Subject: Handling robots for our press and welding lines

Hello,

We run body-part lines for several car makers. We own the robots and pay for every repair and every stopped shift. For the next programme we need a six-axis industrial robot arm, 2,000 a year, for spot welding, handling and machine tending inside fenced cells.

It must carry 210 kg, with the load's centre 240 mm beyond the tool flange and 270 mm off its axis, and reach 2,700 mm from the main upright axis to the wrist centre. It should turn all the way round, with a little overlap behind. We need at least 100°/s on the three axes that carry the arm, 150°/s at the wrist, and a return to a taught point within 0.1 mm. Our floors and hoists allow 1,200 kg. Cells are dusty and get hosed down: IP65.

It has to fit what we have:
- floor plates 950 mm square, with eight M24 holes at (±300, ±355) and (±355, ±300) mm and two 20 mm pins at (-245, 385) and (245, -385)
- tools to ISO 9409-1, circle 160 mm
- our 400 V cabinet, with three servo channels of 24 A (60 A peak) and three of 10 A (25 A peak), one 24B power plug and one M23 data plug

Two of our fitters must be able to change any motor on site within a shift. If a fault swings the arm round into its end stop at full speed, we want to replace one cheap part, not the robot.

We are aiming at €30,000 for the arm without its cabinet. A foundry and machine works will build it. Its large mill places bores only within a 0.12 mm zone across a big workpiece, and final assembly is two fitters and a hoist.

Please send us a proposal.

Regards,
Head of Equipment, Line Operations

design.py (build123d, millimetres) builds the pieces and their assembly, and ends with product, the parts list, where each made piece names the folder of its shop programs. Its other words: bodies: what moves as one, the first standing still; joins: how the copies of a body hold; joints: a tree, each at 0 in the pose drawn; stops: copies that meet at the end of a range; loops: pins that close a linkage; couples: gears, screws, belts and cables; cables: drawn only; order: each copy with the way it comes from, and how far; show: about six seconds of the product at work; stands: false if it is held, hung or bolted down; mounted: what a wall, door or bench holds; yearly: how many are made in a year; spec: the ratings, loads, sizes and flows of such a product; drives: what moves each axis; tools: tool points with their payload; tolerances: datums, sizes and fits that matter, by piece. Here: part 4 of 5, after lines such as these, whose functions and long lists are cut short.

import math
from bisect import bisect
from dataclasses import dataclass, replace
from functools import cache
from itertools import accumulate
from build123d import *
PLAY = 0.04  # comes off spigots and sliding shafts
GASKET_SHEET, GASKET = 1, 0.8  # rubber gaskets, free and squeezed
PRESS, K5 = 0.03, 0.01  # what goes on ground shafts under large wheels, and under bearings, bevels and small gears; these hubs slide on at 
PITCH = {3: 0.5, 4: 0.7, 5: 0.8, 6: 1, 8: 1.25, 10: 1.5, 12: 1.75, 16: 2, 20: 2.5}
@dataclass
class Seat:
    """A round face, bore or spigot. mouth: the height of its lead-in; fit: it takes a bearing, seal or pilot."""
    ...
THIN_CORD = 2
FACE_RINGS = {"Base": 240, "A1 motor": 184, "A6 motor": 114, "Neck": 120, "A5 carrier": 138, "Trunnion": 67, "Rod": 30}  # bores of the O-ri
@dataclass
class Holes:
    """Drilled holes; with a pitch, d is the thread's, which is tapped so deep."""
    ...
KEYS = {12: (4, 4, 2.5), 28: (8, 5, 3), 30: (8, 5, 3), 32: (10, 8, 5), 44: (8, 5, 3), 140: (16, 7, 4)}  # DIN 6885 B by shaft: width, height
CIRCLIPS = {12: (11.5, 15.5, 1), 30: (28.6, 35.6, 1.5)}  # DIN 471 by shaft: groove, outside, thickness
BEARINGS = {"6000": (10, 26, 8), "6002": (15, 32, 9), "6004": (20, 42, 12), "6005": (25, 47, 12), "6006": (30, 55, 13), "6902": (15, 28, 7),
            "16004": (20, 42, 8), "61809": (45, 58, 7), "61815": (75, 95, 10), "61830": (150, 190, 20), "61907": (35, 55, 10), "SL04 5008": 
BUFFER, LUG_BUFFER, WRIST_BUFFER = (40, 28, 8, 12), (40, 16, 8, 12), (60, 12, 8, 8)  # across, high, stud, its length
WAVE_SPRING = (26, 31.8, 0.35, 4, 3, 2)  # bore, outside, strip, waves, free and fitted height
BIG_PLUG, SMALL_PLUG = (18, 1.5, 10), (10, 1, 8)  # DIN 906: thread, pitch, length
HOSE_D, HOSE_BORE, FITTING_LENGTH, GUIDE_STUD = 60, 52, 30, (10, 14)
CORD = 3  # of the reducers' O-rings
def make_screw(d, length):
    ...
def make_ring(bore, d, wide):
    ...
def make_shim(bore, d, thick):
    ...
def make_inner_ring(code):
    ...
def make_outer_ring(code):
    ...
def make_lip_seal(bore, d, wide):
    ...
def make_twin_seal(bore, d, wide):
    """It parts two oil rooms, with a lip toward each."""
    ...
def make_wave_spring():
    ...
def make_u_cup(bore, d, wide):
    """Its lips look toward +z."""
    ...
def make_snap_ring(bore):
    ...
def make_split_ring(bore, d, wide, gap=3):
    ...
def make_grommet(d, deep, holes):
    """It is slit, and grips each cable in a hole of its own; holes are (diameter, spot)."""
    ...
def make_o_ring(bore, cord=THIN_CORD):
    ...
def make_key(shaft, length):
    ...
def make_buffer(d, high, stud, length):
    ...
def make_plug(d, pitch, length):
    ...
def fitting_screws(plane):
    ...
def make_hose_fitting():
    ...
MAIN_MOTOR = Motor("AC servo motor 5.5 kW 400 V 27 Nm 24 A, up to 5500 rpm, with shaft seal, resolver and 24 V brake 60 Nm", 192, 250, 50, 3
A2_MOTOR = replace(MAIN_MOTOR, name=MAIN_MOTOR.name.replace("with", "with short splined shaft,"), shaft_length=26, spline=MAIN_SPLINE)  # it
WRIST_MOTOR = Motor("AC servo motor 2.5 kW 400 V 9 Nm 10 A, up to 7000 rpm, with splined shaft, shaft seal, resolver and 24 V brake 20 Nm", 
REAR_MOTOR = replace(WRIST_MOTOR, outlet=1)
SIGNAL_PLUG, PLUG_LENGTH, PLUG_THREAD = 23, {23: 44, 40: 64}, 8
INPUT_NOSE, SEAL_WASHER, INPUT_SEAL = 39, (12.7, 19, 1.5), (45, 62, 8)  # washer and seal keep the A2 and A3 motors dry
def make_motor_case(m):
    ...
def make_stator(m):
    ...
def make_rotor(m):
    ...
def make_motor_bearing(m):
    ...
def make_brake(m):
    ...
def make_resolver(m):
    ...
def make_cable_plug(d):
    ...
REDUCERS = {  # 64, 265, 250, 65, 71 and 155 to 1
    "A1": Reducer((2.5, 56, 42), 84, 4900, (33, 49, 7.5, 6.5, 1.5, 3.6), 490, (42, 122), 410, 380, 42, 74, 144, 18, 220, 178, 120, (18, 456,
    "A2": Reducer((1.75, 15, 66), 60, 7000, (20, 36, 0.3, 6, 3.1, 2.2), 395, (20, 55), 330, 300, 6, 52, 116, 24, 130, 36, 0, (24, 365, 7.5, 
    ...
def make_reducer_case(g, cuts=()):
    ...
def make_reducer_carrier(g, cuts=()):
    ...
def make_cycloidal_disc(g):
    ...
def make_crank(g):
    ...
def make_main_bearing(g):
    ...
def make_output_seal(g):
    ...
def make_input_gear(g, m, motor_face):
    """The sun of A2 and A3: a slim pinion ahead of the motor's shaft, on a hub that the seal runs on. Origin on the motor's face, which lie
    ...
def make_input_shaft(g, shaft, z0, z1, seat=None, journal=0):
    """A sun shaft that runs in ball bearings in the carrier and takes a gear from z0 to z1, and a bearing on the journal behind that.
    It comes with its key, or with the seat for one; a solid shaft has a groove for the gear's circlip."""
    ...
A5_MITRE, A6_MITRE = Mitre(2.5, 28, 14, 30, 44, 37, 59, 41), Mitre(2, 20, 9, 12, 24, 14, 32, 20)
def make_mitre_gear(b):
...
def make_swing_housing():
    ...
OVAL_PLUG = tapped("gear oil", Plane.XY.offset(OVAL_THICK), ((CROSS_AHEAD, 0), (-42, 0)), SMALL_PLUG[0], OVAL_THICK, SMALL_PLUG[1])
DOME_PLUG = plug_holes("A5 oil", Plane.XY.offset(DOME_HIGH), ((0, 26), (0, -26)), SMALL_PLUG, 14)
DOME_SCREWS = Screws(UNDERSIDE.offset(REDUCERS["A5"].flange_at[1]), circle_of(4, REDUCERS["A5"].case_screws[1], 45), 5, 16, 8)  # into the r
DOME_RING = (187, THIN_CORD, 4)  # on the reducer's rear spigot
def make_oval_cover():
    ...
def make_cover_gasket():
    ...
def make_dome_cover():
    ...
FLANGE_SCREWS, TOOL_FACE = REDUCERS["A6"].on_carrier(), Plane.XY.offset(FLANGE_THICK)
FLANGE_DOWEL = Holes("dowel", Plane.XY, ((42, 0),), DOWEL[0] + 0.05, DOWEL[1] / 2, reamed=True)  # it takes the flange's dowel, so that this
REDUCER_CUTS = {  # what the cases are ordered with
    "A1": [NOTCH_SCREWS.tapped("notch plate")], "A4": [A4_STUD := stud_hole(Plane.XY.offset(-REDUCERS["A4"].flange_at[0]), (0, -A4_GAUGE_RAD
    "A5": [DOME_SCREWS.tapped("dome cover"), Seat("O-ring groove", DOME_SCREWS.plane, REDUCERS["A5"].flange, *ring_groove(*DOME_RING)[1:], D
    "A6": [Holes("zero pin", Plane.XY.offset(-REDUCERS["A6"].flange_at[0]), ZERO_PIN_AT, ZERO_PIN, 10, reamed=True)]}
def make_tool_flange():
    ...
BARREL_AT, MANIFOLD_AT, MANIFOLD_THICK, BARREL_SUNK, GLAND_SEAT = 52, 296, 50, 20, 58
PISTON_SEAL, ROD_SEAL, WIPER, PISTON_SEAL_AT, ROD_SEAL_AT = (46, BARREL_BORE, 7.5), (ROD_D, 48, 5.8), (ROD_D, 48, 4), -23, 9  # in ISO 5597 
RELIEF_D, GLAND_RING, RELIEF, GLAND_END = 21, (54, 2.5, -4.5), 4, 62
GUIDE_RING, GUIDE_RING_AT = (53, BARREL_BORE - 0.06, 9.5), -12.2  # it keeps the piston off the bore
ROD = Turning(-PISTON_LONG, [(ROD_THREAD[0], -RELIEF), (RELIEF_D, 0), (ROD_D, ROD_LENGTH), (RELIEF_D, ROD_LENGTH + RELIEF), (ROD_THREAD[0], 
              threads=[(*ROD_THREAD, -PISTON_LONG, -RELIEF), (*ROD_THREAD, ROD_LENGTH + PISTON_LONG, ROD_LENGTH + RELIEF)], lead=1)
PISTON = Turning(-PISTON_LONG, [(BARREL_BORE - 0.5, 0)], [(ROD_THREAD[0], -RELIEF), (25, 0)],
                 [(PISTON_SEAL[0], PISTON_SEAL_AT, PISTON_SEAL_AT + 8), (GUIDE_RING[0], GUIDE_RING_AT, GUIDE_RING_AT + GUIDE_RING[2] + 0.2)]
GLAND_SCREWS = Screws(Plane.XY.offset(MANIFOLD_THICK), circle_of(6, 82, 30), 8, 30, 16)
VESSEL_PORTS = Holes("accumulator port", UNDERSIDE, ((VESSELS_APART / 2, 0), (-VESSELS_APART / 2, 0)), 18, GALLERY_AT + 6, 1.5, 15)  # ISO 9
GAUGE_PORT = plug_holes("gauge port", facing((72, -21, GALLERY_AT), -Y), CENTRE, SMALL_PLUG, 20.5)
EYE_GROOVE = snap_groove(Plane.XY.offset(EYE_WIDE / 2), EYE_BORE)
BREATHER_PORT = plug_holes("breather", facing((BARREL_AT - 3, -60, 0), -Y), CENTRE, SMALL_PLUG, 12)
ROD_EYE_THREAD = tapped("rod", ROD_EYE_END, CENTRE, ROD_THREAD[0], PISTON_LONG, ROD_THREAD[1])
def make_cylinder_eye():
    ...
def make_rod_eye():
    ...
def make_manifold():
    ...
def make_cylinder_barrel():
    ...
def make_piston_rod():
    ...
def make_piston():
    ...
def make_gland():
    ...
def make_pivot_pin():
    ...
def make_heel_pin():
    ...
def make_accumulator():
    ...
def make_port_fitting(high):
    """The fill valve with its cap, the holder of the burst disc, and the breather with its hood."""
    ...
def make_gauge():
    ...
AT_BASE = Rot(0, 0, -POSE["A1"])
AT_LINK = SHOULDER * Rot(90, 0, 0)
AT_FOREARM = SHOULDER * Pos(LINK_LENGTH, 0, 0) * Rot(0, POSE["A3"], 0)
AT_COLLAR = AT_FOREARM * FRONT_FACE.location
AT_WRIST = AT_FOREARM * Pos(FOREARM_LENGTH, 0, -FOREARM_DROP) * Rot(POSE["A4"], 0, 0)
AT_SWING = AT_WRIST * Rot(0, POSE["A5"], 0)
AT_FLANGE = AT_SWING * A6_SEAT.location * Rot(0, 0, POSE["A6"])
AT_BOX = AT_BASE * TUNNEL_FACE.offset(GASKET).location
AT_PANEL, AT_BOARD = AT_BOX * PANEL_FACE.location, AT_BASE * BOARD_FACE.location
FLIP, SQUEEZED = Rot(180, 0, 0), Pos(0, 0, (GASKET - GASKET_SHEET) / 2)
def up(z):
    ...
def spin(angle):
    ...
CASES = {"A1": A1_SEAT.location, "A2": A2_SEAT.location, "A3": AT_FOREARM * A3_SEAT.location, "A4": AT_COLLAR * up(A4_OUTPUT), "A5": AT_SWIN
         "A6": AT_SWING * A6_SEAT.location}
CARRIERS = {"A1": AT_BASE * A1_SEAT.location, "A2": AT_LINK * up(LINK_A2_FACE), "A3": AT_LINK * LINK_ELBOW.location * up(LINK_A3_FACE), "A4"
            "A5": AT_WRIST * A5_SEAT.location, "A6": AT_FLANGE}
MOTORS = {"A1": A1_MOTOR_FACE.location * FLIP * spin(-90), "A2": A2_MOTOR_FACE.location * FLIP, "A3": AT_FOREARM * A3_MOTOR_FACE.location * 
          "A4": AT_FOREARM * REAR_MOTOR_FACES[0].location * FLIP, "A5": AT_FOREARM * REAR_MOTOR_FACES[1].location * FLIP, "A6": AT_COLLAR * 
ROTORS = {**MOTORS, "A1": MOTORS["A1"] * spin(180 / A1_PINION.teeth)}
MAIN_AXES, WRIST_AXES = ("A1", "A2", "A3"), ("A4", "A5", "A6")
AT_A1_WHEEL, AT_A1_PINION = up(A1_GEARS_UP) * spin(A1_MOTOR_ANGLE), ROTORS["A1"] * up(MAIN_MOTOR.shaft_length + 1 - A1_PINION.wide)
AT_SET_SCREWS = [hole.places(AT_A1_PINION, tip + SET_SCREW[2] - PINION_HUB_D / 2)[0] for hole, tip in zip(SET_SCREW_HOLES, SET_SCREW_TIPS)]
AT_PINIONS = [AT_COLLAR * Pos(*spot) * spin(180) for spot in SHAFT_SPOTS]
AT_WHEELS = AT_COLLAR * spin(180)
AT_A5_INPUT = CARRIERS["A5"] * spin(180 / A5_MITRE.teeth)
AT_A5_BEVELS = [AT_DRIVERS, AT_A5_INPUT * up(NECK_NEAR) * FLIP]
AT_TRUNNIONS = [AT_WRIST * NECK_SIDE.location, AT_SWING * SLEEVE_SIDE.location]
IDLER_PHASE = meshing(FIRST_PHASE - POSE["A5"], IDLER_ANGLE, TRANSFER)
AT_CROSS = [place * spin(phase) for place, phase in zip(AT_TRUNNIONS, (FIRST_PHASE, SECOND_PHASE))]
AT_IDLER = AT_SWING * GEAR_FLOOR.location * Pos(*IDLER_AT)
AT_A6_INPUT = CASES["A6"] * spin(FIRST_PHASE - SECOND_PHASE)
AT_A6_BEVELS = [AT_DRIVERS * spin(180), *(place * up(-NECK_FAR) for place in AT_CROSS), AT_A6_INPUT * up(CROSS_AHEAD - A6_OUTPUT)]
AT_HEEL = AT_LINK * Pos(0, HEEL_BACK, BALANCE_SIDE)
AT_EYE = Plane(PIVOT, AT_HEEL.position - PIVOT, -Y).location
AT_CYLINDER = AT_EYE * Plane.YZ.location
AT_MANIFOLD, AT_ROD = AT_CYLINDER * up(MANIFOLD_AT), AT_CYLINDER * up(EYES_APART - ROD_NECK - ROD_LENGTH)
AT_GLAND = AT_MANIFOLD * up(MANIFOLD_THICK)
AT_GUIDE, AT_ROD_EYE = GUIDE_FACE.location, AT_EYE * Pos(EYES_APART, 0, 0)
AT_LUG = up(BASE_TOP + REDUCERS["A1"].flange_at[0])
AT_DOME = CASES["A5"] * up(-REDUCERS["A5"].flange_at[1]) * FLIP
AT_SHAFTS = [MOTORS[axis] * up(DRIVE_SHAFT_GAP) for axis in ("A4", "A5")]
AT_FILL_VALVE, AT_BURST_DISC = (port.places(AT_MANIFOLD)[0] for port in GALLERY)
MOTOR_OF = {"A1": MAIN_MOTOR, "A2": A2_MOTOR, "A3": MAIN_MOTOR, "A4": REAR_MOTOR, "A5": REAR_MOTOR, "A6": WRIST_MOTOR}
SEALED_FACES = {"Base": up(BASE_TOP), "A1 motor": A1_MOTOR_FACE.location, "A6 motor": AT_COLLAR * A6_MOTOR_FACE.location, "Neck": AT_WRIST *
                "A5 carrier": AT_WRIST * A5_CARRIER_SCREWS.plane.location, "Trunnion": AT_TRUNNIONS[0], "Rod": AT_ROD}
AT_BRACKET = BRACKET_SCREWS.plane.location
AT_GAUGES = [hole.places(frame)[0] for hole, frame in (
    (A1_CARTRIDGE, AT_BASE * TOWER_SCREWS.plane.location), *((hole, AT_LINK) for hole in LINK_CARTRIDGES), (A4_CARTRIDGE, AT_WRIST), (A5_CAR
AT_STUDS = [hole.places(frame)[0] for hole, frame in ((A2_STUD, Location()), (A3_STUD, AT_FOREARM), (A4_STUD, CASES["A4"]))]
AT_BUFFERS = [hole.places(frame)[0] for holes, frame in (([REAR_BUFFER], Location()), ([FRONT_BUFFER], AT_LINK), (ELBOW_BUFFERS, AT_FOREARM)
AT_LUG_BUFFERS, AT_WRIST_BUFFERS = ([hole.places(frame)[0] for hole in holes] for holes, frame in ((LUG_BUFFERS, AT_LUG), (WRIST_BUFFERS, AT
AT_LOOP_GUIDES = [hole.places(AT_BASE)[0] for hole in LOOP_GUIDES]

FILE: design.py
# All screws are class 10.9 and go in to torque on thread locker, as do piston, rod eye, set screws, studs and plugs; the earth screws go in dry.
SCREWS = {  # name: size, places
    name: (patterns[0][0], [place for screws, frame in patterns for place in screws.places(frame)]) for name, *patterns in (
        ("A1 carrier screw", (REDUCERS["A1"].on_carrier(A1_SEAT), AT_BASE)), ("A1 case screw", (A1_CASE_SCREWS, Location())), ("Stop lug screw", (LUG_SCREWS, Location())),
        ("Tower screw", (TOWER_SCREWS, AT_BASE)), ("Box screw", (BOX_SCREWS, AT_BASE)), ("Board screw", (BOARD_SCREWS, AT_BASE)),
        ("Earth screw", (BASE_EARTH, AT_BASE), (COLUMN_EARTH, Location()), (LINK_EARTH, AT_LINK), (FOREARM_EARTH, AT_FOREARM), (BOX_EARTH, AT_BOX)),
        ("Input gear screw", *((MOTOR_OF[a].input_screw(), ROTORS[a]) for a in ("A2", "A3"))),
        ("Panel screw", (PANEL_SCREWS, AT_BOX)), ("Socket screw", (POWER_SCREWS, AT_PANEL), (DATA_SCREWS, AT_PANEL)),
        ("A2 case screw", (A2_CASE_SCREWS, Location())), ("A2 carrier screw", (A2_CARRIER_SCREWS, AT_LINK)),
        ("A3 case screw", (A3_CASE_SCREWS, AT_FOREARM)), ("A3 carrier screw", (A3_CARRIER_SCREWS, AT_LINK)),
        ("Main motor screw", *((MAIN_MOTOR.screws(UNDERSIDE), MOTORS[a]) for a in MAIN_AXES[:2])), ("Wrist motor screw", *((WRIST_MOTOR.screws(UNDERSIDE), MOTORS[a]) for a in WRIST_AXES)),
        ("A3 motor screw", (A3_MOTOR_SCREWS, AT_FOREARM)), ("Notch plate screw", (NOTCH_SCREWS, CASES["A1"])), ("Bracket screw", (BRACKET_SCREWS, Location())),
        ("Elbow cover screw", (ELBOW_SCREWS, AT_LINK)), ("Dome screw", (DOME_SCREWS, CASES["A5"])),
        ("Wrist screw", (WRIST_SCREWS, AT_FOREARM)), ("A4 case screw", (A4_CASE_SCREWS, AT_COLLAR)), ("Motor plate screw", (PLATE_SCREWS, AT_COLLAR)),
        ("A4 carrier screw", (NECK_SCREWS, AT_WRIST)), ("Nose cap screw", (CAP_SCREWS, AT_WRIST)), ("A5 carrier screw", (A5_CARRIER_SCREWS, AT_WRIST)),
        ("A5 case screw", (A5_CASE_SCREWS, AT_SWING)), ("Trunnion screw", (sleeve_screws(NECK_SIDE), AT_WRIST)),
        ("Bearing sleeve screw", (sleeve_screws(SLEEVE_SIDE, SLEEVE_SHOULDER), AT_SWING)), ("Idler screw", (IDLER_SCREW, AT_SWING)),
        ("Oval cover screw", (OVAL_SCREWS, AT_SWING)), ("A6 case screw", (A6_CASE_SCREWS, AT_SWING)), ("A6 carrier screw", (FLANGE_SCREWS, AT_FLANGE)),
        ("Gland screw", (GLAND_SCREWS, AT_MANIFOLD)), ("Pivot screw", (PIVOT_SCREW, Location())), ("Heel screw", (HEEL_SCREW, AT_LINK)),
        ("Fitting screw", (fitting_screws(COLUMN_HOSE), Location()), (fitting_screws(FOREARM_HOSE), AT_FOREARM)))}

SHAFT_BEARINGS = {  # name: size, then for each its place, what it sits on and what it sits in
    **{name: (code, *((place * up(z), f"{axis} pinion-1", seat) for axis, place in zip(WRIST_AXES, AT_PINIONS))) for name, code, z, seat in (
        ("Pinion bearing", PINION_REAR, PLATE_THICK - BEARINGS[PINION_REAR][2], "Motor plate-1"), ("Pinion front bearing", PINION_FRONT, GEAR_WALL, "Gear case-1"))},
    "A4 input bearing": ("61809", (AT_COLLAR * up(INPUT_BEARING_AT), "A4 reducer input-1", "Gear case-1")),
    "Tube rear bearing": ("6005", (AT_COLLAR * up(A5_TUBE.start), "A5 tube-1", "Motor plate-1")),
    "Tube front bearing": ("6006", (AT_COLLAR * up(WRIST_AHEAD + TUBE_BEARING_AT), "A5 tube-1", "Wrist neck-1")),
    "Nose bearing": ("6000", (AT_COLLAR * up(WRIST_AHEAD + NOSE_BEARING_AT), "A6 shaft-1", "Nose cap-1")),
    "Cross bearing": ("6002", *((place * up(z), f"Cross shaft-{k}", seat) for k, place, seat in zip((1, 2), AT_TRUNNIONS, ("Trunnion-1", "Bearing sleeve-1"))
                                for z in (TRUNNION.start, CROSS_MIDDLE[1]))),
    "Idler bearing": ("6902", *((AT_IDLER * up(z), "Idler pin-1", "Idler gear-1") for z in (GEAR_LIFT, IDLER_TOP - BEARINGS["6902"][2]))),
    "A5 support bearing": ("61815", (AT_TRUNNIONS[0] * up(TRUNNION_HIGH - SUPPORT_SUNK), "Trunnion-1", "Swing housing-1")),
    "Balance bearing": (BALANCE_BEARING, (AT_EYE * up(-EYE_WIDE / 2), "Pivot pin-1", "Cylinder eye-1"), (AT_HEEL * up(-EYE_WIDE / 2), "Heel pin-1", "Rod eye-1"))}
BIG_PLUGS = [place for holes, frame in (([BASE_PLUG], AT_BASE), (COLUMN_PLUGS, Location()), (FOREARM_PLUGS, AT_FOREARM)) for hole in holes for place in hole.places(frame)]
SMALL_PLUGS = [place for holes, frame in ((CASE_PLUGS, AT_COLLAR), ([OVAL_PLUG], AT_SWING * OVAL_FACE.location * up(GASKET)), (NECK_PLUGS, AT_WRIST), ([DOME_PLUG], AT_DOME), (SWING_PLUGS, AT_SWING))
               for hole in holes for place in hole.places(frame)]  # each room of the wrist has two: one to fill or drain it, one for the air
EARTH_POINTS = SCREWS["Earth screw"][1]


def socket(axis, which):
    return MOTORS[axis] * MOTOR_OF[axis].sockets()[which].location


def face_ring(name):
    return SEALED_FACES[name] * up(-0.4 * THIN_CORD) * make_o_ring(FACE_RINGS[name])


def screws(name):
    size, places = SCREWS[name]
    return [place * make_screw(size.d, size.length) for place in places]


def rings(name, make):
    code, *fitted = SHAFT_BEARINGS[name]
    return [place * make(code) for place, _, _ in fitted]


def sun_rings(axis, make):
    code, *depths = REDUCERS[axis].sun_bearings
    return [CARRIERS[axis] * up(-depth) * make(code) for depth in depths]


if __name__ == "__main__":
    G1, G2, G3, G4, G5, G6 = REDUCERS.values()
    assembly = Compound(children=[
        AT_BASE * make_base(),  # Base-1
        up(BASE_DECK) * make_cable_tube(),  # Cable tube-1
        up(BASE_DECK + TUBE_RING[2]) * make_o_ring(TUBE_RING[0]),  # Cable tube O-ring-1
        face_ring("Base"),  # Base O-ring-1
        AT_BASE * ENTRY_FACE.location * make_entry_plate(),  # Cable entry plate-1
        AT_BASE * Pos(STOP_MIDDLE, 0, TOWER_FLOOR - STOP_SUNK) * make_trailing_stop(),  # Trailing stop-1
        AT_BASE * TOWER_SCREWS.plane.location * make_tower_cover(),  # Tower cover-1
        AT_BOX * make_connector_box(),  # Connector box-1
        AT_BOX * up(-GASKET) * SQUEEZED * make_box_gasket(),  # Box gasket-1
        AT_PANEL * up(-(RECESS_DEEP + PANEL_GASKET.thick) / 2) * make_panel_gasket(),  # Panel gasket-1
        AT_PANEL * make_connector_panel(),  # Connector panel-1
        AT_PANEL * POWER_SCREWS.plane.location * make_power_socket(),  # Motor power socket-1
        AT_PANEL * DATA_SCREWS.plane.location * make_data_socket(),  # Data socket-1
        AT_BOARD * make_resolver_board(),  # Resolver board-1
        *[place * make_standoff(*BOARD_SPACER) for place in STANDOFF_HOLES.places(AT_BASE)],  # Board standoff
        *[place * FLIP * make_ring(*EARTH_TAG) for place in EARTH_POINTS],  # Earth terminal
        Location() * make_column(),  # Column-1
        AT_LUG * make_stop_lug(),  # Stop lug-1
        CASES["A1"] * NOTCH_SCREWS.plane.location * make_notch_plate(),  # Notch plate-1
        AT_BRACKET * make_harness_bracket(),  # Harness bracket-1
        up(DECK + BRACKET_SCREWS.grip) * make_harness_clamp(),  # Harness clamp-1
        up(BASE_DECK) * FLIP * make_grommet(TUBE_BORE, 20, [(TUBE_BORE - 10, (0, 0))]),  # Tube grommet-1
        AT_A1_PINION * make_a1_pinion(),  # A1 pinion-1
        *[place * make_plug(*SET_SCREW) for place in AT_SET_SCREWS],  # Pinion set screw
        AT_A1_WHEEL * make_a1_centre_gear(),  # A1 centre gear-1
        up(DECK - 10) * FLIP * make_lip_seal(*TUBE_SEAL),  # Cable tube seal-1
        face_ring("A1 motor"),  # A1 motor O-ring-1
        AT_GUIDE * make_guide(HOSE_D, GUIDE_REACH),  # Hose guide-1
        *[place * make_guide(HARNESS_D, LOOP_DROP) for place in AT_LOOP_GUIDES],  # Harness guide
        AT_EYE * make_cylinder_eye(),  # Cylinder eye-1
        AT_CYLINDER * up(BARREL_AT) * make_cylinder_barrel(),  # Cylinder barrel-1
        AT_MANIFOLD * make_manifold(),  # Manifold-1
        AT_GLAND * make_gland(),  # Gland-1
        AT_GLAND * up(GLAND_RING[2]) * make_o_ring(*GLAND_RING[:2]),  # Gland O-ring-1
        AT_GLAND * up(ROD_SEAL_AT) * FLIP * make_u_cup(*ROD_SEAL),  # Rod seal-1
        AT_GLAND * up(GLAND_END - WIPER[2]) * make_lip_seal(*WIPER),  # Rod wiper-1
        AT_FILL_VALVE * make_port_fitting(36),  # Fill valve-1
        AT_BURST_DISC * make_port_fitting(14),  # Burst disc-1
        *[place * make_accumulator() for place in VESSEL_PORTS.places(AT_MANIFOLD)],  # Accumulator
        GAUGE_PORT.places(AT_MANIFOLD)[0] * make_gauge(),  # Pressure gauge-1
        AT_ROD * make_piston_rod(),  # Piston rod-1
        AT_ROD * make_piston(),  # Piston-1
        AT_ROD * up(PISTON_SEAL_AT) * make_u_cup(*PISTON_SEAL),  # Piston seal-1
        face_ring("Rod"),  # Rod O-ring-1
        AT_ROD * up(GUIDE_RING_AT) * make_split_ring(*GUIDE_RING),  # Piston guide ring-1
        BREATHER_PORT.places(AT_EYE)[0] * make_port_fitting(18),  # Breather-1
        AT_ROD_EYE * make_rod_eye(),  # Rod eye-1
        *[place * EYE_GROOVE.plane.location * make_snap_ring(EYE_BORE) for place in (AT_EYE, AT_ROD_EYE)],  # Eye snap ring
        AT_EYE * up(EYE_WIDE / 2) * make_pivot_pin(),  # Pivot pin-1
        AT_LINK * HEEL_FACE.offset(HEEL_PIN_PROUD).location * make_heel_pin(),  # Heel pin-1
        AT_LINK * make_link(),  # Link-1
        AT_LINK * ELBOW_SCREWS.plane.location * make_elbow_cover(),  # Elbow cover-1
        *[place * make_standoff(*COVER_SPACER) for place in SPACER_HOLES.places(AT_LINK)],  # Cover spacer
        *[place * make_buffer(*BUFFER) for place in AT_BUFFERS],  # Stop buffer
        *[place * make_buffer(*LUG_BUFFER) for place in AT_LUG_BUFFERS],  # A1 buffer
        *[place * make_buffer(*WRIST_BUFFER) for place in AT_WRIST_BUFFERS],  # A5 buffer
        *[place * make_gauge_cartridge() for place in AT_GAUGES],  # Gauge cartridge
        *[place * make_gauge_pin() for place in AT_GAUGES],  # Gauge pin
        *[place * up(SPRING_SEAT) * make_gauge_spring() for place in AT_GAUGES],  # Gauge spring
        *[place * up(CARTRIDGE.end - GAUGE_BUSH[2]) * make_ring(GAUGE_BUSH[0], GAUGE_BUSH[1] + PRESS, GAUGE_BUSH[2]) for place in AT_GAUGES],  # Gauge bush
        *[place * make_notch_stud() for place in AT_STUDS],  # Notch stud
        *[place * make_plug(*BIG_PLUG) for place in BIG_PLUGS],  # Oil plug
        *[place * make_plug(*SMALL_PLUG) for place in SMALL_PLUGS],  # Small oil plug
        *[place * up(HUB_HEAD) * make_ring(*SHAFT_TUBE) for place in AT_SHAFTS],  # Drive shaft
        *[place * end * make_shaft_hub() for place in AT_SHAFTS for end in (Location(), up(DRIVE_SHAFT_LENGTH) * FLIP)],  # Shaft hub
        AT_COLLAR * make_motor_plate(),  # Motor plate-1
        AT_COLLAR * make_gear_case(),  # Gear case-1
        AT_COLLAR * INPUT_GROOVE.plane.location * make_snap_ring(BEARINGS["61809"][1]),  # Input snap ring-1
        *[place * up(-DOWEL[1] / 2) * make_ring(0, *DOWEL) for place in (AT_COLLAR * Pos(*DOWEL_AT[0], PLATE_THICK), AT_FLANGE * Pos(*FLANGE_DOWEL.spots[0]))],  # Dowel
        AT_PINIONS[0] * make_a4_pinion(),  # A4 pinion-1
        AT_PINIONS[1] * make_a5_pinion(),  # A5 pinion-1
        *[place * up(-5) * make_lip_seal(*PINION_SEAL) for place in AT_PINIONS],  # Pinion seal
        AT_WHEELS * up(A4_WHEEL_AT) * make_a4_wheel(),  # A4 wheel-1
        *[place * up(SPRING_AT) * make_wave_spring() for place in AT_PINIONS],  # Wave spring
        AT_WHEELS * up(A5_WHEEL_AT) * make_a5_wheel(),  # A5 wheel-1
        AT_WHEELS * make_a5_tube(),  # A5 tube-1
        *[place * seat.plane.location * make_key(*WHEEL_KEY) for place, seat in ((AT_WHEELS * up(A4_OUTPUT), A4_KEYSEAT), (AT_WHEELS, TUBE_SEATS[0]))],  # Wheel key
        *[place * seat.plane.location * make_key(*A5_MITRE.key) for place, seat in ((AT_WHEELS, TUBE_SEATS[1]), (AT_A5_INPUT, A5_KEYSEAT))],  # Bevel key
        *[place * up(A5_MITRE.front) * FLIP * make_split_ring(*CIRCLIPS[A5_MITRE.bore]) for place in AT_A5_BEVELS],  # Bevel circlip
        *[place * make_lip_seal(*NECK_SEAL) for place in (CARRIERS["A4"] * FLIP, AT_COLLAR * up(WRIST_AHEAD + NECK_SEAL_AT))],  # Neck seal
        AT_COLLAR * up(BUSH_AT - SHAFT_SEAL[2]) * make_twin_seal(*SHAFT_SEAL),  # A6 shaft seal-1
        AT_TRUNNIONS[0] * up(CROSS_SEAL_AT) * make_twin_seal(*CROSS_SEAL),  # Cross shaft seal-1
        *[place * up(A5_MITRE.back) * make_shim(*BEVEL_SHIM) for place in AT_A5_BEVELS],  # Bevel shim
        AT_WRIST * TUBE_GROOVE.plane.location * make_snap_ring(BEARINGS["6006"][1]),  # Tube snap ring-1
        AT_COLLAR * make_a6_shaft(),  # A6 shaft-1
        AT_COLLAR * up(COUPLING_END - COUPLING_LENGTH) * make_coupling(),  # A6 coupling-1
        MOTORS["A6"] * up(WRIST_MOTOR.shaft_length) * make_shim(*COUPLING_SHIM),  # Coupling shim-1
        AT_COLLAR * up(BUSH_AT) * make_ring(STEADY_BUSH[0] + PLAY, STEADY_BUSH[1] + PRESS, STEADY_BUSH[2]),  # Steady bush-1
        *[place * seat.plane.location * make_key(*A6_MITRE.key) for place, seats in ((AT_COLLAR, A6_SHAFT_SEATS), *((p, CROSS_SEATS) for p in AT_CROSS)) for seat in seats],  # Small key
        AT_WRIST * make_wrist_neck(),  # Wrist neck-1
        AT_WRIST * NECK_NOSE.location * make_nose_cap(),  # Nose cap-1
        AT_WRIST * NECK_NOSE.location * up(CAP_RING[2]) * make_o_ring(CAP_RING[0]),  # Nose cap O-ring-1
        face_ring("Neck"),  # Neck O-ring-1
        face_ring("A5 carrier"),  # A5 carrier O-ring-1
        face_ring("Trunnion"),  # Trunnion O-ring-1
        AT_DOME * up(DOME_RING[2]) * make_o_ring(DOME_RING[0]),  # Dome O-ring-1
        face_ring("A6 motor"),  # A6 motor O-ring-1
        *[place * make_mitre_gear(A5_MITRE) for place in AT_A5_BEVELS],  # A5 bevel gear
        *[place * make_mitre_gear(A6_MITRE) for place in AT_A6_BEVELS],  # A6 bevel gear
        AT_TRUNNIONS[0] * make_trunnion(),  # Trunnion-1
        AT_TRUNNIONS[1] * make_bearing_sleeve(),  # Bearing sleeve-1
        *[place * make_cross_shaft() for place in AT_CROSS],  # Cross shaft
        *[place * up(z) * make_shim(*CROSS_SHIM) for place in AT_CROSS for z in (TRUNNION.start - GEAR_LIFT, TRUNNION_HIGH)],  # Cross shim
        AT_IDLER * up(GEAR_LIFT + BEARINGS["6902"][2]) * make_shim(*CROSS_SHIM),  # Cross shim-5
        *[place * up(TRANSFER_AT) * make_transfer_gear() for place in AT_CROSS],  # Transfer gear
        *[place * up(CLIP_AT) * make_split_ring(*CIRCLIPS[A6_MITRE.bore]) for place in AT_CROSS],  # Gear circlip
        *[place * up(A6_MITRE.front) * FLIP * make_split_ring(*CIRCLIPS[A6_MITRE.bore]) for place in AT_A6_BEVELS],  # Gear circlip
        AT_IDLER * up(GEAR_LIFT) * spin(IDLER_PHASE) * make_idler_gear(),  # Idler gear-1
        AT_IDLER * make_idler_pin(),  # Idler pin-1
        AT_IDLER * up(IDLER_TOP) * make_ring(*IDLER_WASHER),  # Idler washer-1
        AT_TRUNNIONS[0] * up(4) * make_lip_seal(*TRUNNION_SEAL),  # Trunnion seal-1
        AT_SWING * make_swing_housing(),  # Swing housing-1
        AT_SWING * SUPPORT_GROOVE.plane.location * make_snap_ring(BEARINGS["61815"][1]),  # Support snap ring-1
        AT_SWING * OVAL_FACE.location * SQUEEZED * make_cover_gasket(),  # Cover gasket-1
        AT_SWING * OVAL_FACE.location * up(GASKET) * make_oval_cover(),  # Oval cover-1
        AT_DOME * make_dome_cover(),  # Dome cover-1
        AT_FLANGE * make_tool_flange(),  # Tool flange-1
        AT_FOREARM * make_forearm(),  # Forearm-1
        AT_FOREARM * GROMMET_FACE.location * make_forearm_grommet(),  # Grommet-1
        *[place * make_hose_fitting() for place in (COLUMN_HOSE.location, AT_FOREARM * FOREARM_HOSE.location)],  # Hose fitting
        *[place * make_lip_seal(*INPUT_SEAL) for place in (A2_SEAL_FACE.location, AT_FOREARM * A3_SEAL_FACE.location)],  # Input seal
        *[place * FLIP * make_ring(*SEAL_WASHER) for place in SCREWS["Input gear screw"][1]],  # Sealing washer
        *[MOTORS[a] * make_motor_case(MAIN_MOTOR) for a in ("A1", "A3")],  # Main motor case
        *[MOTORS[a] * make_stator(MAIN_MOTOR) for a in ("A1", "A3")],  # Main motor stator
        *[ROTORS[a] * make_rotor(MAIN_MOTOR) for a in ("A1", "A3")],  # Main motor rotor
        *[MOTORS[a] * place * make_motor_bearing(MAIN_MOTOR) for a in ("A1", "A3") for place in MAIN_MOTOR.bearings()],  # Main motor bearing
        *[MOTORS[a] * make_brake(MAIN_MOTOR) for a in ("A1", "A3")],  # Main motor brake
        *[MOTORS[a] * make_resolver(MAIN_MOTOR) for a in ("A1", "A3")],  # Main motor resolver
        MOTORS["A2"] * make_motor_case(A2_MOTOR),  # A2 motor case-1
        MOTORS["A2"] * make_stator(A2_MOTOR),  # A2 motor stator-1
        ROTORS["A2"] * make_rotor(A2_MOTOR),  # A2 motor rotor-1
        *[MOTORS["A2"] * place * make_motor_bearing(A2_MOTOR) for place in A2_MOTOR.bearings()],  # A2 motor bearing
        MOTORS["A2"] * make_brake(A2_MOTOR),  # A2 motor brake-1
        MOTORS["A2"] * make_resolver(A2_MOTOR),  # A2 motor resolver-1
        *[MOTORS[a] * make_motor_case(REAR_MOTOR) for a in ("A4", "A5")],  # Wrist motor case
        MOTORS["A6"] * make_motor_case(WRIST_MOTOR),  # A6 motor case-1
        *[MOTORS[a] * make_stator(WRIST_MOTOR) for a in WRIST_AXES],  # Wrist motor stator
        *[ROTORS[a] * make_rotor(WRIST_MOTOR) for a in WRIST_AXES],  # Wrist motor rotor
        *[MOTORS[a] * place * make_motor_bearing(WRIST_MOTOR) for a in WRIST_AXES for place in WRIST_MOTOR.bearings()],  # Wrist motor bearing
        *[MOTORS[a] * make_brake(WRIST_MOTOR) for a in WRIST_AXES],  # Wrist motor brake
        *[MOTORS[a] * make_resolver(WRIST_MOTOR) for a in WRIST_AXES],  # Wrist motor resolver
        *[socket(a, 0) * make_cable_plug(MAIN_MOTOR.power_plug) for a in MAIN_AXES],  # Main power plug
        *[socket(a, 0) * make_cable_plug(WRIST_MOTOR.power_plug) for a in WRIST_AXES],  # Power plug
        *[socket(a, 1) * make_cable_plug(SIGNAL_PLUG) for a in MOTORS],  # Resolver plug
        CASES["A1"] * spin(-A1_MOTOR_ANGLE) * make_input_shaft(G1, G1.sun, BASE_TOP - A1_GEARS_UP - A1_WHEEL.wide, BASE_TOP - A1_GEARS_UP),  # A1 reducer input-1
        ROTORS["A2"] * make_input_gear(G2, A2_MOTOR, A2_MOTOR_BACK + LINK_A2_FACE),  # A2 reducer input-1
        ROTORS["A3"] * make_input_gear(G3, MAIN_MOTOR, A3_MOTOR_FACE.origin.Y + LINK_A3_FACE),  # A3 reducer input-1
        CASES["A4"] * spin(180) * make_input_shaft(G4, A4_WHEEL_BORE, A4_WHEEL_AT - A4_OUTPUT, A4_WHEEL_END - A4_OUTPUT, A4_KEYSEAT, INPUT_BEARING_AT + BEARINGS["61809"][2] - A4_WHEEL_END),  # A4 reducer input-1
        AT_A5_INPUT * make_input_shaft(G5, A5_MITRE.bore, NECK_NEAR - A5_MITRE.back - BEVEL_SHIM[2], NECK_NEAR - A5_MITRE.front, A5_KEYSEAT),  # A5 reducer input-1
        AT_A6_INPUT * make_input_shaft(G6, A6_MITRE.bore, CROSS_AHEAD + A6_MITRE.front - A6_OUTPUT, CROSS_AHEAD + A6_MITRE.back - A6_OUTPUT),  # A6 reducer input-1
        CASES["A1"] * make_reducer_case(G1, REDUCER_CUTS["A1"]),  # A1 reducer case-1
        *[CASES["A1"] * place * make_main_bearing(G1) for place in G1.bearings()],  # A1 main bearing
        CASES["A1"] * up(-G1.front) * FLIP * make_output_seal(G1),  # A1 output seal-1
        CASES["A1"] * G1.o_ring[1] * make_o_ring(G1.o_ring[0], CORD),  # A1 O-ring-1
        CARRIERS["A1"] * make_reducer_carrier(G1),  # A1 reducer carrier-1
        *[CARRIERS["A1"] * place * make_cycloidal_disc(G1) for place in G1.discs()],  # A1 cycloidal disc
        *[CARRIERS["A1"] * place * make_crank(G1) for place in G1.cranks()],  # A1 eccentric shaft

        *sun_rings("A1", make_inner_ring),  # A1 sun bearing inner ring
        *sun_rings("A1", make_outer_ring),  # A1 sun bearing outer ring
        CASES["A2"] * make_reducer_case(G2),  # A2 reducer case-1
        *[CASES["A2"] * place * make_main_bearing(G2) for place in G2.bearings()],  # A2 main bearing
        CASES["A2"] * up(-G2.front) * FLIP * make_output_seal(G2),  # A2 output seal-1
        CASES["A2"] * G2.o_ring[1] * make_o_ring(G2.o_ring[0], CORD),  # A2 O-ring-1
        CARRIERS["A2"] * make_reducer_carrier(G2),  # A2 reducer carrier-1
        *[CARRIERS["A2"] * place * make_cycloidal_disc(G2) for place in G2.discs()],  # A2 cycloidal disc
        *[CARRIERS["A2"] * place * make_crank(G2) for place in G2.cranks()],  # A2 eccentric shaft
        CASES["A3"] * make_reducer_case(G3),  # A3 reducer case-1
        *[CASES["A3"] * place * make_main_bearing(G3) for place in G3.bearings()],  # A3 main bearing
        CASES["A3"] * up(-G3.front) * FLIP * make_output_seal(G3),  # A3 output seal-1
        CASES["A3"] * G3.o_ring[1] * make_o_ring(G3.o_ring[0], CORD),  # A3 O-ring-1
        CARRIERS["A3"] * make_reducer_carrier(G3),  # A3 reducer carrier-1
        *[CARRIERS["A3"] * place * make_cycloidal_disc(G3) for place in G3.discs()],  # A3 cycloidal disc
        *[CARRIERS["A3"] * place * make_crank(G3) for place in G3.cranks()],  # A3 eccentric shaft
        CASES["A4"] * make_reducer_case(G4, REDUCER_CUTS["A4"]),  # A4 reducer case-1
        *[CASES["A4"] * place * make_main_bearing(G4) for place in G4.bearings()],  # A4 main bearing
        CASES["A4"] * up(-G4.front) * FLIP * make_output_seal(G4),  # A4 output seal-1
        CASES["A4"] * G4.o_ring[1] * make_o_ring(G4.o_ring[0], CORD),  # A4 O-ring-1
        CARRIERS["A4"] * make_reducer_carrier(G4, [CARRIER_SEAL_SEAT]),  # A4 reducer carrier-1
        *[CARRIERS["A4"] * place * make_cycloidal_disc(G4) for place in G4.discs()],  # A4 cycloidal disc
        *[CARRIERS["A4"] * place * make_crank(G4) for place in G4.cranks()],  # A4 eccentric shaft
        *sun_rings("A4", make_inner_ring),  # A4 sun bearing inner ring
        *sun_rings("A4", make_outer_ring),  # A4 sun bearing outer ring
        CASES["A5"] * make_reducer_case(G5, REDUCER_CUTS["A5"]),  # A5 reducer case-1
        *[CASES["A5"] * place * make_main_bearing(G5) for place in G5.bearings()],  # A5 main bearing
        CASES["A5"] * up(-G5.front) * FLIP * make_output_seal(G5),  # A5 output seal-1
        CASES["A5"] * G5.o_ring[1] * make_o_ring(G5.o_ring[0], CORD),  # A5 O-ring-1
        CARRIERS["A5"] * make_reducer_carrier(G5),  # A5 reducer carrier-1
        *[CARRIERS["A5"] * place * make_cycloidal_disc(G5) for place in G5.discs()],  # A5 cycloidal disc
        *[CARRIERS["A5"] * place * make_crank(G5) for place in G5.cranks()],  # A5 eccentric shaft
        *sun_rings("A5", make_inner_ring),  # A5 sun bearing inner ring
        *sun_rings("A5", make_outer_ring),  # A5 sun bearing outer ring
        CASES["A6"] * make_reducer_case(G6, REDUCER_CUTS["A6"]),  # A6 reducer case-1
        *[CASES["A6"] * place * make_main_bearing(G6) for place in G6.bearings()],  # A6 main bearing
        CASES["A6"] * up(-G6.front) * FLIP * make_output_seal(G6),  # A6 output seal-1
        CASES["A6"] * G6.o_ring[1] * make_o_ring(G6.o_ring[0], CORD),  # A6 O-ring-1
        CARRIERS["A6"] * make_reducer_carrier(G6, [FLANGE_DOWEL]),  # A6 reducer carrier-1
        *[CARRIERS["A6"] * place * make_cycloidal_disc(G6) for place in G6.discs()],  # A6 cycloidal disc
        *[CARRIERS["A6"] * place * make_crank(G6) for place in G6.cranks()],  # A6 eccentric shaft
        *sun_rings("A6", make_inner_ring),  # A6 sun bearing inner ring
        *sun_rings("A6", make_outer_ring),  # A6 sun bearing outer ring
        *rings("Pinion bearing", make_inner_ring),  # Pinion bearing inner ring
        *rings("Pinion bearing", make_outer_ring),  # Pinion bearing outer ring
        *rings("Pinion front bearing", make_inner_ring),  # Pinion front bearing inner ring
        *rings("Pinion front bearing", make_outer_ring),  # Pinion front bearing outer ring
        *rings("A4 input bearing", make_inner_ring),  # A4 input bearing inner ring
        *rings("A4 input bearing", make_outer_ring),  # A4 input bearing outer ring
        *rings("Tube rear bearing", make_inner_ring),  # Tube rear bearing inner ring
        *rings("Tube rear bearing", make_outer_ring),  # Tube rear bearing outer ring
        *rings("Tube front bearing", make_inner_ring),  # Tube front bearing inner ring
        *rings("Tube front bearing", make_outer_ring),  # Tube front bearing outer ring
        *rings("Nose bearing", make_inner_ring),  # Nose bearing inner ring
        *rings("Nose bearing", make_outer_ring),  # Nose bearing outer ring
        *rings("Cross bearing", make_inner_ring),  # Cross bearing inner ring
        *rings("Cross bearing", make_outer_ring),  # Cross bearing outer ring
        *rings("Idler bearing", make_inner_ring),  # Idler bearing inner ring
        *rings("Idler bearing", make_outer_ring),  # Idler bearing outer ring
        *rings("A5 support bearing", make_inner_ring),  # A5 support bearing inner ring
        *rings("A5 support bearing", make_outer_ring),  # A5 support bearing outer ring
        *rings("Balance bearing", make_inner_ring),  # Balance bearing inner ring
        *rings("Balance bearing", make_outer_ring),  # Balance bearing outer ring
        *screws("A1 carrier screw"),  # A1 carrier screw
        *screws("A1 case screw"),  # A1 case screw
        *screws("Stop lug screw"),  # Stop lug screw
        *screws("Tower screw"),  # Tower screw
        *screws("A3 motor screw"),  # A3 motor screw
        *screws("Notch plate screw"),  # Notch plate screw
        *screws("Bracket screw"),  # Bracket screw
        *screws("Elbow cover screw"),  # Elbow cover screw
        *screws("Dome screw"),  # Dome screw
        *screws("Box screw"),  # Box screw
        *screws("Board screw"),  # Board screw
        *screws("Earth screw"),  # Earth screw
        *screws("Input gear screw"),  # Input gear screw
        *screws("Panel screw"),  # Panel screw
        *screws("Socket screw"),  # Socket screw
        *screws("A2 case screw"),  # A2 case screw
        *screws("A2 carrier screw"),  # A2 carrier screw
        *screws("A3 case screw"),  # A3 case screw
        *screws("A3 carrier screw"),  # A3 carrier screw
        *screws("Main motor screw"),  # Main motor screw
        *screws("Wrist motor screw"),  # Wrist motor screw
        *screws("Wrist screw"),  # Wrist screw
        *screws("A4 case screw"),  # A4 case screw
        *screws("Motor plate screw"),  # Motor plate screw
        *screws("A4 carrier screw"),  # A4 carrier screw
        *screws("Nose cap screw"),  # Nose cap screw
        *screws("A5 carrier screw"),  # A5 carrier screw
        *screws("A5 case screw"),  # A5 case screw
        *screws("Trunnion screw"),  # Trunnion screw
        *screws("Bearing sleeve screw"),  # Bearing sleeve screw
        *screws("Idler screw"),  # Idler screw
        *screws("Oval cover screw"),  # Oval cover screw
        *screws("A6 case screw"),  # A6 case screw
        *screws("A6 carrier screw"),  # A6 carrier screw
        *screws("Gland screw"),  # Gland screw
        *screws("Pivot screw"),  # Pivot screw
        *screws("Heel screw"),  # Heel screw
        *screws("Fitting screw"),  # Fitting screw
    ])


# ---- Pieces
ORANGE, BLACK = "#dd5420 paint", "#1c1c1e paint"
IRON, ALLOY, GEAR_STEEL, C45, S355 = "ductile iron", "aluminium A356", "case-hardening steel 16MnCr5", "steel C45", "structural steel S355"


def made(name, material, finish, **more):
    return {name: {"folder": name.lower().replace(" ", "_"), "material": material, "finish": finish, **more}}


def bought(name, what, finish="steel", material="steel", **more):
    return {name: {"bought": what, "finish": finish, "material": material, **more}}


def thread(d, pitch, z0, z1, male=True, plane=Plane.XY):
    return {"male": male, "d": d, "pitch": pitch, "from": plane.offset(z0).origin, "to": plane.offset(z1).origin}


def plug_thread(d, male=False, plane=Plane.XY):
    return thread(d, 1 if d == SIGNAL_PLUG else 1.5, -PLUG_THREAD, 0, male, plane)


def spacer(name, d, high, stud):
    return bought(name, f"hexagon spacer M{d} x {high}, male and female", "brass", "brass", threads=[thread(d, PITCH[d], 0, -stud), thread(d, PITCH[d], high, high - 2 * d, False)])


def buffer(name, d, high, stud, length, grams, finish="black rubber"):
    return bought(name, f"polyurethane stop buffer {d} x {high} with M{stud} stud", finish, "TPU", grams=grams, threads=[thread(stud, PITCH[stud], 0, -length)])


def lip_seal(name, sizes, kind=""):
    return bought(name, "FKM lip seal {} x {} x {}".format(*sizes) + kind, "black rubber", "rubber FKM")


def motor_pieces(size, m):
    shares = {"case": (0.25, BLACK), "stator": (0.4, "copper"), "rotor": (0.22, "steel"), "bearing": (0.01, "steel"), "brake": (0.1, "blackened steel"), "resolver": (0.01, "brass")}
    pieces = {f"{size} motor {part}": {"bought": m.name, "finish": finish, "material": "steel", "grams": round(1000 * m.kg * share)} for part, (share, finish) in shares.items()}
    pieces[f"{size} motor case"].update(material="aluminium", threads=[plug_thread(d, True, mouth) for d, mouth in zip(m.plugs, m.sockets())])
    if m.centre_thread:
        pieces[f"{size} motor rotor"]["threads"] = m.centre_hole().threads()
    return pieces


def reducer_pieces(axis, g):
    name = f"{'hollow ' * bool(g.hollow)}two-stage cycloidal reducer {g.ratio:g}:1, {g.rated} Nm, with main{' and input' * bool(g.sun_bearings)} bearings"
    parts = {"reducer case": ORANGE, "reducer carrier": "blackened steel", "reducer input": "steel", "cycloidal disc": "steel", "eccentric shaft": "steel", "main bearing": "chrome"}
    pieces = {f"{axis} {part}": {"bought": name, "finish": finish, "material": "steel", "grams": round(1000 * kg)} for (part, finish), kg in zip(parts.items(), g.kg)}
    if threads := [t for cut in REDUCER_CUTS.get(axis, ()) if isinstance(cut, Holes) and cut.pitch for t in cut.threads()]:
        pieces[f"{axis} reducer case"]["threads"] = threads
    if g.sun_bearings:
        pieces.update({f"{axis} sun bearing {ring} ring": {"bought": name, "finish": "chrome", "material": "bearing steel 100Cr6"} for ring in ("inner", "outer")})
    if not g.bolted_through:
        pieces[f"{axis} reducer carrier"]["threads"] = g.on_carrier().tapped("output threads").threads()
    return {**pieces, **bought(f"{axis} output seal", name, "black rubber", "rubber FKM"), f"{axis} O-ring": {"bought": f"ORING {g.o_ring[0]:g}x{CORD}", "material": "rubber NBR"}}


SMALL_STUD = [thread(*SMALL_PLUG[:2], 0, -SMALL_PLUG[2])]
PIECES = {
    **made("Base", IRON, BLACK), **made("Cable tube", S355, "blackened steel"), **made("Trailing stop", S355, "blackened steel"), **made("Tower cover", S355, BLACK, threads=replace(A1_CARTRIDGE, tapped=TOWER_SCREWS.grip).threads()),
    **made("Connector box", ALLOY, BLACK), **made("Connector panel", S355, BLACK), **made("Resolver board", "FR4", "green plastic"),
    **made("Column", IRON, ORANGE, threads=A2_STUD.threads()), **made("Stop lug", IRON, BLACK), **made("A1 pinion", GEAR_STEEL, "steel"), **made("A1 centre gear", GEAR_STEEL, "steel"),
    **made("Link", IRON, ORANGE, threads=[t for hole in LINK_CARTRIDGES for t in hole.threads()]), **made("Forearm", ALLOY, ORANGE, threads=A3_STUD.threads()),
    **made("Elbow cover", "steel DC01", ORANGE), **made("Harness bracket", S355, BLACK), **made("Notch plate", S355, "blackened steel"), **made("Notch stud", C45, "blackened steel", threads=NOTCH_STUD.listed()),
    **made("Gauge cartridge", "free-cutting steel 11SMnPb30", "blackened steel", threads=CARTRIDGE.listed()),
    **made("Shaft hub", "alloy steel 42CrMo4", "blackened steel"), **made("A6 shaft", "hardened shaft steel", "steel"), **made("Motor plate", ALLOY, ORANGE), **made("Gear case", ALLOY, ORANGE),
    **{k: v for name in ("A4 pinion", "A5 pinion", "A4 wheel", "A5 wheel", "Transfer gear", "Idler gear") for k, v in made(name, GEAR_STEEL, "steel").items()},
    **{k: v for name in ("A5 tube", "Cross shaft", "Tool flange") for k, v in made(name, "alloy steel 42CrMo4", "steel").items()},
    **made("Wrist neck", IRON, ORANGE, threads=A4_CARTRIDGE.threads()), **made("Nose cap", "aluminium 6061-T6", ORANGE), **made("Trunnion", C45, "steel"), **made("Bearing sleeve", C45, "steel"), **made("Idler pin", C45, "steel"),
    **made("Swing housing", IRON, ORANGE, threads=A5_CARTRIDGE.threads()), **made("Oval cover", ALLOY, ORANGE), **made("Dome cover", ALLOY, ORANGE),
    **{k: v for name in ("Cover gasket", "Box gasket", "Panel gasket") for k, v in made(name, "rubber NBR", "black rubber").items()},
    **made("Cylinder eye", "cast steel", BLACK), **made("Cylinder barrel", S355, BLACK), **made("Manifold", "cast steel", BLACK), **made("Gland", "cast iron", BLACK),
    **made("Piston rod", "hardened shaft steel", "blackened steel", threads=ROD.listed()), **made("Piston", IRON, "steel", threads=PISTON.listed()), **made("Rod eye", IRON, BLACK, threads=ROD_EYE_THREAD.threads()),
    **made("Pivot pin", "alloy steel 42CrMo4", "blackened steel"), **made("Heel pin", "alloy steel 42CrMo4", "blackened steel"),
    **motor_pieces("Main", MAIN_MOTOR), **motor_pieces("A2", A2_MOTOR), **motor_pieces("Wrist", REAR_MOTOR), "A6 motor case": motor_pieces("Wrist", WRIST_MOTOR)["Wrist motor case"],
    **{name: piece for axis, g in REDUCERS.items() for name, piece in reducer_pieces(axis, g).items()},
    **{name: {"bought": f"ISO4762 M{size.d}x{size.length}", "finish": "blackened steel"} for name, (size, _) in SCREWS.items()},
    **{f"{name} {ring} ring": {"bought": "rolling bearing {}, {} x {} x {}, clearance C3".format(code, *BEARINGS[code]), "finish": "chrome", "material": "bearing steel 100Cr6"}
       for name, (code, *_) in SHAFT_BEARINGS.items() for ring in ("inner", "outer")},
    **{name: {"bought": "DIN 6885 B parallel key {} x {} x {}".format(*KEYS[shaft][:2], length), "finish": "steel", "material": C45}
       for name, (shaft, length) in (("Wheel key", WHEEL_KEY), ("Bevel key", A5_MITRE.key), ("Small key", A6_MITRE.key))},
    **{name: {"bought": f"hardened mitre bevel gear, module {b.module}, {b.teeth} teeth, keyed bore {b.bore} K6", "finish": "steel", "material": GEAR_STEEL}
       for name, b in (("A5 bevel gear", A5_MITRE), ("A6 bevel gear", A6_MITRE))},
    **lip_seal("Cable tube seal", TUBE_SEAL), **lip_seal("Neck seal", NECK_SEAL), **lip_seal("Input seal", INPUT_SEAL), **lip_seal("Pinion seal", PINION_SEAL), **lip_seal("Trunnion seal", TRUNNION_SEAL),
    **lip_seal("A6 shaft seal", SHAFT_SEAL, ", two opposed lips"), **lip_seal("Cross shaft seal", CROSS_SEAL, ", two opposed lips"),
    **bought("Rod seal", "polyurethane U-cup rod seal {} x {} x {}, 400 bar".format(*ROD_SEAL), "blue plastic", "TPU"),
    **bought("Piston seal", "polyurethane U-cup piston seal {} x {} x {}, 400 bar".format(*PISTON_SEAL), "blue plastic", "TPU"),
    **bought("Rod wiper", "metal-cased wiper seal {} x {} x {}".format(*WIPER), "black rubber", "rubber NBR"),
    **{f"{name} O-ring": {"bought": f"ORING {bore}x{cord}", "material": "rubber NBR"} for name, (bore, cord, *_) in (
        ("Gland", GLAND_RING), ("Cable tube", TUBE_RING), ("Nose cap", CAP_RING), ("Dome", DOME_RING), *((face, (bore, THIN_CORD)) for face, bore in FACE_RINGS.items()))},
    **{name: {"bought": f"snap ring (circlip) SB {BEARINGS[code][1]} for bores", "finish": "blackened steel", "material": "spring steel", "flexible": True}
       for name, code in (("Eye snap ring", BALANCE_BEARING), ("Input snap ring", "61809"), ("Support snap ring", "61815"), ("Tube snap ring", "6006"))},
    **bought("Gear circlip", "circlip for shafts 12 x 1, DIN 471", "blackened steel", "spring steel", flexible=True),
    **bought("Bevel circlip", "circlip for shafts 30 x 1.5, DIN 471", "blackened steel", "spring steel", flexible=True),
    **bought("Wave spring", "bearing preload wave spring {} x {} x {}, {} waves, free height {}, 90 N at {}".format(*WAVE_SPRING), "blackened steel", "spring steel", flexible=True),
    **bought("Piston guide ring", "split piston guide ring of bronze-filled PTFE, 56 x 53 x 9.5", "brown plastic", "PTFE", flexible=True),
    **bought("Gauge pin", "hardened ejector pin 3, ISO 6751, cut to 25, tip rounded"), **bought("Gauge bush", "sintered bronze bush {} x {} x {}, ISO 2795".format(*GAUGE_BUSH), "bronze", "sintered bronze"),
    **bought("Gauge spring", "compression spring, wire {}, outside {}, free length {}, 4 active coils".format(*GAUGE_SPRING), material="spring steel"),
    **bought("Bevel shim", "DIN 988 shim washer {} x {} x {}".format(*BEVEL_SHIM)),
    **bought("Cross shim", "DIN 988 shim washer {} x {} x {}".format(*CROSS_SHIM)), **bought("Coupling shim", "DIN 988 shim washer {} x {} x {}".format(*COUPLING_SHIM)),
    **bought("Steady bush", "drawn-cup needle roller bearing HK 1412, {} x {} x {}".format(*STEADY_BUSH), "chrome", "bearing steel 100Cr6"), **bought("Sealing washer", "bonded washer M12, steel with an NBR lip"),
    **bought("Drive shaft", "wound carbon-fibre tube {} x {}, cut to {}".format(*SHAFT_TUBE), "black plastic", "carbon fibre", grams=240),
    **bought("Fill valve", "test coupling with check valve and cap, 630 bar, sealed stud M10 x 1", "blackened steel", threads=SMALL_STUD),
    **bought("Burst disc", "screw-in burst disc, 330 bar, sealed stud M10 x 1", "blackened steel", threads=SMALL_STUD),
    **bought("Breather", "hooded breather filter, 10 micron, water-repellent, sealed stud M10 x 1", "blackened steel", threads=SMALL_STUD),
    "Dowel": {"bought": "ISO2338 {}x{}".format(*DOWEL)}, "Pinion set screw": {"bought": "ISO4026 M{0}x{2}".format(*SET_SCREW), "finish": "blackened steel"},
    **bought("Idler washer", "large washer M6, ISO 7093"), **bought("Earth terminal", "ring terminal M6 for two wires of 6 mm2", "tin", "copper"),
    **bought("A6 coupling", "splined sleeve coupling, 17 teeth of module 1 and keyed bore 12 K6, 40 Nm", grams=180),
    **buffer("Stop buffer", *BUFFER, 60), **buffer("A1 buffer", *LUG_BUFFER, 45), **buffer("A5 buffer", *WRIST_BUFFER, 80, "#dd5420 plastic"),
    **bought("Oil plug", "DIN 906 screw plug M18 x 1.5", "zinc steel", threads=[thread(*BIG_PLUG[:2], 0, -BIG_PLUG[2])]),
    **bought("Small oil plug", "DIN 906 screw plug M10 x 1", "zinc steel", threads=SMALL_STUD),
    **bought("Accumulator", "diaphragm accumulator 0.95 l, 330 bar, nitrogen, sealed stud M18 x 1.5", BLACK, grams=4200, threads=[thread(VESSEL_PORTS.d, VESSEL_PORTS.pitch, 0, -12)]),
    **bought("Pressure gauge", "pressure gauge 63, 400 bar, sealed back stud M10 x 1", BLACK, grams=200, threads=SMALL_STUD),
    **bought("Hose fitting", "flanged conduit fitting with strain relief, for 60 mm conduit", "black plastic", "PA6"),
    **{k: v for name, d in (("Hose guide", HOSE_D), ("Harness guide", HARNESS_D))
       for k, v in bought(name, f"conduit guide ring for {d} mm conduit, on an M10 stud", BLACK, "aluminium", threads=[thread(GUIDE_STUD[0], PITCH[GUIDE_STUD[0]], 0, -GUIDE_STUD[1])]).items()},
    **bought("Grommet", f"push-in, slit cable entry grommet for a {GROMMET[0]} hole and {len(GROMMET_HOLES)} cables, IP65, with strain relief", "black rubber", "rubber NBR"),
    **bought("Harness clamp", f"push-in, slit cable grommet for a {CLAMP_D} hole and {len(LEADS)} cables, with strain relief", "black rubber", "rubber NBR"),
    **bought("Tube grommet", f"push-in edge grommet for a {TUBE_BORE} hole", "black rubber", "TPU"),
    **bought("Cable entry plate", f"push-in, slit cable entry grommet for a {ENTRY_D} hole and {len(LEADS)} cables, IP65, with strain relief", "black rubber", "rubber NBR"),
    **bought("Motor power socket", "heavy-duty connector size 24B, six inserts 690 V 70 A, with flange gasket", "dark grey paint", "aluminium", grams=450),
    **bought("Data socket", "M23 flange socket, 17 poles, with flange gasket", "dark grey paint", "zinc", grams=70),
    **bought("Main power plug", "keyed M40 power plug, 6 poles, 630 V 70 A", "nickel", "zinc", grams=320, threads=[plug_thread(MAIN_MOTOR.power_plug)]),
    **bought("Power plug", "keyed M23 power plug, 6 poles, 630 V 30 A", "nickel", "zinc", grams=110, threads=[plug_thread(WRIST_MOTOR.power_plug)]),
    **bought("Resolver plug", "keyed M23 signal plug, 12 poles", "nickel", "zinc", grams=90, threads=[plug_thread(SIGNAL_PLUG)]),
    **spacer("Board standoff", *BOARD_SPACER), **spacer("Cover spacer", *COVER_SPACER)}


def fits(cuts, *close, zone=0.04, faces=()):
    """The bands of a piece's seats and pin holes. close: words in the names of those that set a gear mesh, and lie within zone; faces: points on those that set a wave spring."""
    seats = [(seat.name, {"at": seat.plane.from_local_coords((*spot, 0.7 * seat.floor if seat.mouth is None else seat.mouth - 2)), "d": seat.inner or seat.d, "size": "h8" if seat.inner else seat.band})
             for seat in cuts if isinstance(seat, Seat) and seat.fit for spot in seat.spots]
    pins = [(holes.name, {"at": place.position, "d": holes.d, "size": "H7"}) for holes in cuts if isinstance(holes, Holes) and holes.reamed for place in holes.places(up=-2)]
    rounds = [{**feature, "position": zone if any(word in name for word in close) else 0.15, "ra": 1.6} for name, feature in seats + pins]
    return {"general": "ISO 2768-mK", "features": rounds + [{"at": point, "place": 0.1} for point in faces]}


def ground(d, fit, *heights):
    """The band of the ground seats of that size at these heights."""
    band = [round(round(d) + limit / 1000 - d, 3) for limit in ISO_286[fit, round(d)]]
    return {"general": "ISO 2768-mK", "features": [{"at": (-d / 2, 0, z), "size": band, "ra": 0.8} for z in heights]}


def seat_floors(code, z):
    return [(x, y + BEARINGS[code][1] / 2 - 3, z) for x, y in SHAFT_SPOTS]


ISO_286 = {("m5", 12): (7, 15), ("m5", 30): (8, 17), ("K6", 12): (-9, 2), ("N6", 28): (-24, -11)}  # microns
LONG_BED_ZONE = 0.12  # what the long-bed mill holds on column and forearm; at worst it takes 0.09 off the backlash of a motor's gear
TOLERANCES = {"Base": fits(BASE_CUTS), "Column": fits(COLUMN_CUTS, "motor pilot", "A1 seat", "A2 seat", zone=LONG_BED_ZONE), "Link": fits(LINK_CUTS),
              "Forearm": fits(FOREARM_CUTS, "A3 motor pilot", "A3 seat", zone=LONG_BED_ZONE),
              "Motor plate": fits(PLATE_CUTS, "bearing", "gear case", "motor pilot", "dowel", faces=seat_floors(PINION_REAR, PLATE_THICK - BEARINGS[PINION_REAR][2])),
              "Gear case": fits(CASE_CUTS, "seat", "gear room", "dowel", faces=seat_floors(PINION_FRONT, SPRING_AT + WAVE_SPRING[-1])),
              "Wrist neck": fits(NECK_CUTS, "seat", "pilot", "bevel room"), "Swing housing": fits(SWING_CUTS, "seat", "idler", zone=0.05),
              "A5 tube": ground(A5_MITRE.bore + K5, "m5", TUBE_SEATS[1].plane.origin.Z),
              **{name: ground(A6_MITRE.bore + K5, "m5", *(seat.plane.origin.Z for seat in seats)) for name, seats in (("A6 shaft", A6_SHAFT_SEATS), ("Cross shaft", CROSS_SEATS))},
              "Transfer gear": ground(A6_MITRE.bore, "K6", TRANSFER.wide / 2), "Idler gear": ground(IDLER_BORE, "N6", IDLER_SEAT / 2, IDLER.wide - IDLER_SEAT / 2)}


# ---- Bodies and what holds them together
def copies(name, *numbers):
    """The copies with these numbers; all of them, for screws."""
    return [f"{name}-{k}" for k in numbers or range(1, len(SCREWS[name][1]) + 1 if name in SCREWS else 2)]


def every(*names):
    return [copy for name in names for copy in ([name] if name[-1].isdigit() else copies(name))]


MOTOR_PARTS = ("case", "stator", "bearing", "brake", "resolver", "rotor")
OWN_PARTS = {"A2": MOTOR_PARTS, "A3": ("screw",), "A6": ("case",)}  # those that differ from the other motors' of that size


def motor(axis, *parts):
    size, axes = ("Main", MAIN_AXES) if axis in MAIN_AXES else ("Wrist", WRIST_AXES)
    names = []
    for part in parts:
        alike, count = [a for a in axes if part not in OWN_PARTS.get(a, ())], {"bearing": 2, "screw": 4}.get(part, 1)
        name, k = (size, alike.index(axis)) if axis in alike else (axis, 0)
        names += [f"{name} motor {part}-{k * count + j + 1}" for j in range(count)]
    return names


def motor_unit(axis):
    return motor(axis, *MOTOR_PARTS)


def motor_fixed(axis):
    return [*motor_unit(axis)[:-1], *motor(axis, "screw"), *plugs(axis)]


def plugs(axis):
    power = f"Main power plug-{axis[1]}" if axis in MAIN_AXES else f"Power plug-{WRIST_AXES.index(axis) + 1}"
    return [power, f"Resolver plug-{axis[1]}"]


def gauge(k):
    return [f"Gauge {part}-{k}" for part in ("cartridge", "spring", "pin", "bush")]


def case_side(axis):
    return [f"{axis} reducer case-1", *copies(f"{axis} main bearing", 1, 2), f"{axis} output seal-1"]


def sun_bearings(axis, ring):
    return [f"{axis} sun bearing {ring} ring-{k + 1}" for k in range(len(REDUCERS[axis].sun_seats()))]


def carrier_side(axis):
    return [f"{axis} reducer carrier-1", *copies(f"{axis} cycloidal disc", 1, 2), *copies(f"{axis} eccentric shaft", 1, 2, 3), *sun_bearings(axis, "outer")]


def input_side(axis):
    return [f"{axis} reducer input-1", *sun_bearings(axis, "inner")]


def earth(k):
    return [f"Earth terminal-{k}", f"Earth screw-{k}"]


def input_gear(axis):
    k = MAIN_AXES.index(axis)
    return [f"{axis} reducer input-1", f"Sealing washer-{k}", f"Input gear screw-{k}"]


def bearing(name, k=1):
    return [f"{name} inner ring-{k}", f"{name} outer ring-{k}"]


BODIES = {
    "base": every("Base", "Cable tube", "Tower cover", "Tower screw", *gauge(1), "Connector box", "Box screw", "Connector panel", "Panel screw", "Motor power socket", "Data socket",
                  "Socket screw", "Resolver board", *copies("Board standoff", 1, 2, 3, 4, 5), "Board screw", *earth(1), *carrier_side("A1"), "A1 carrier screw",
                  "Cable tube O-ring", "Base O-ring", "Oil plug-1", "Cable entry plate", "Box gasket", "Panel gasket", "Tube grommet", *earth(5), *copies("Harness guide", 1, 2)),
    "trailing stop": ["Trailing stop-1"],
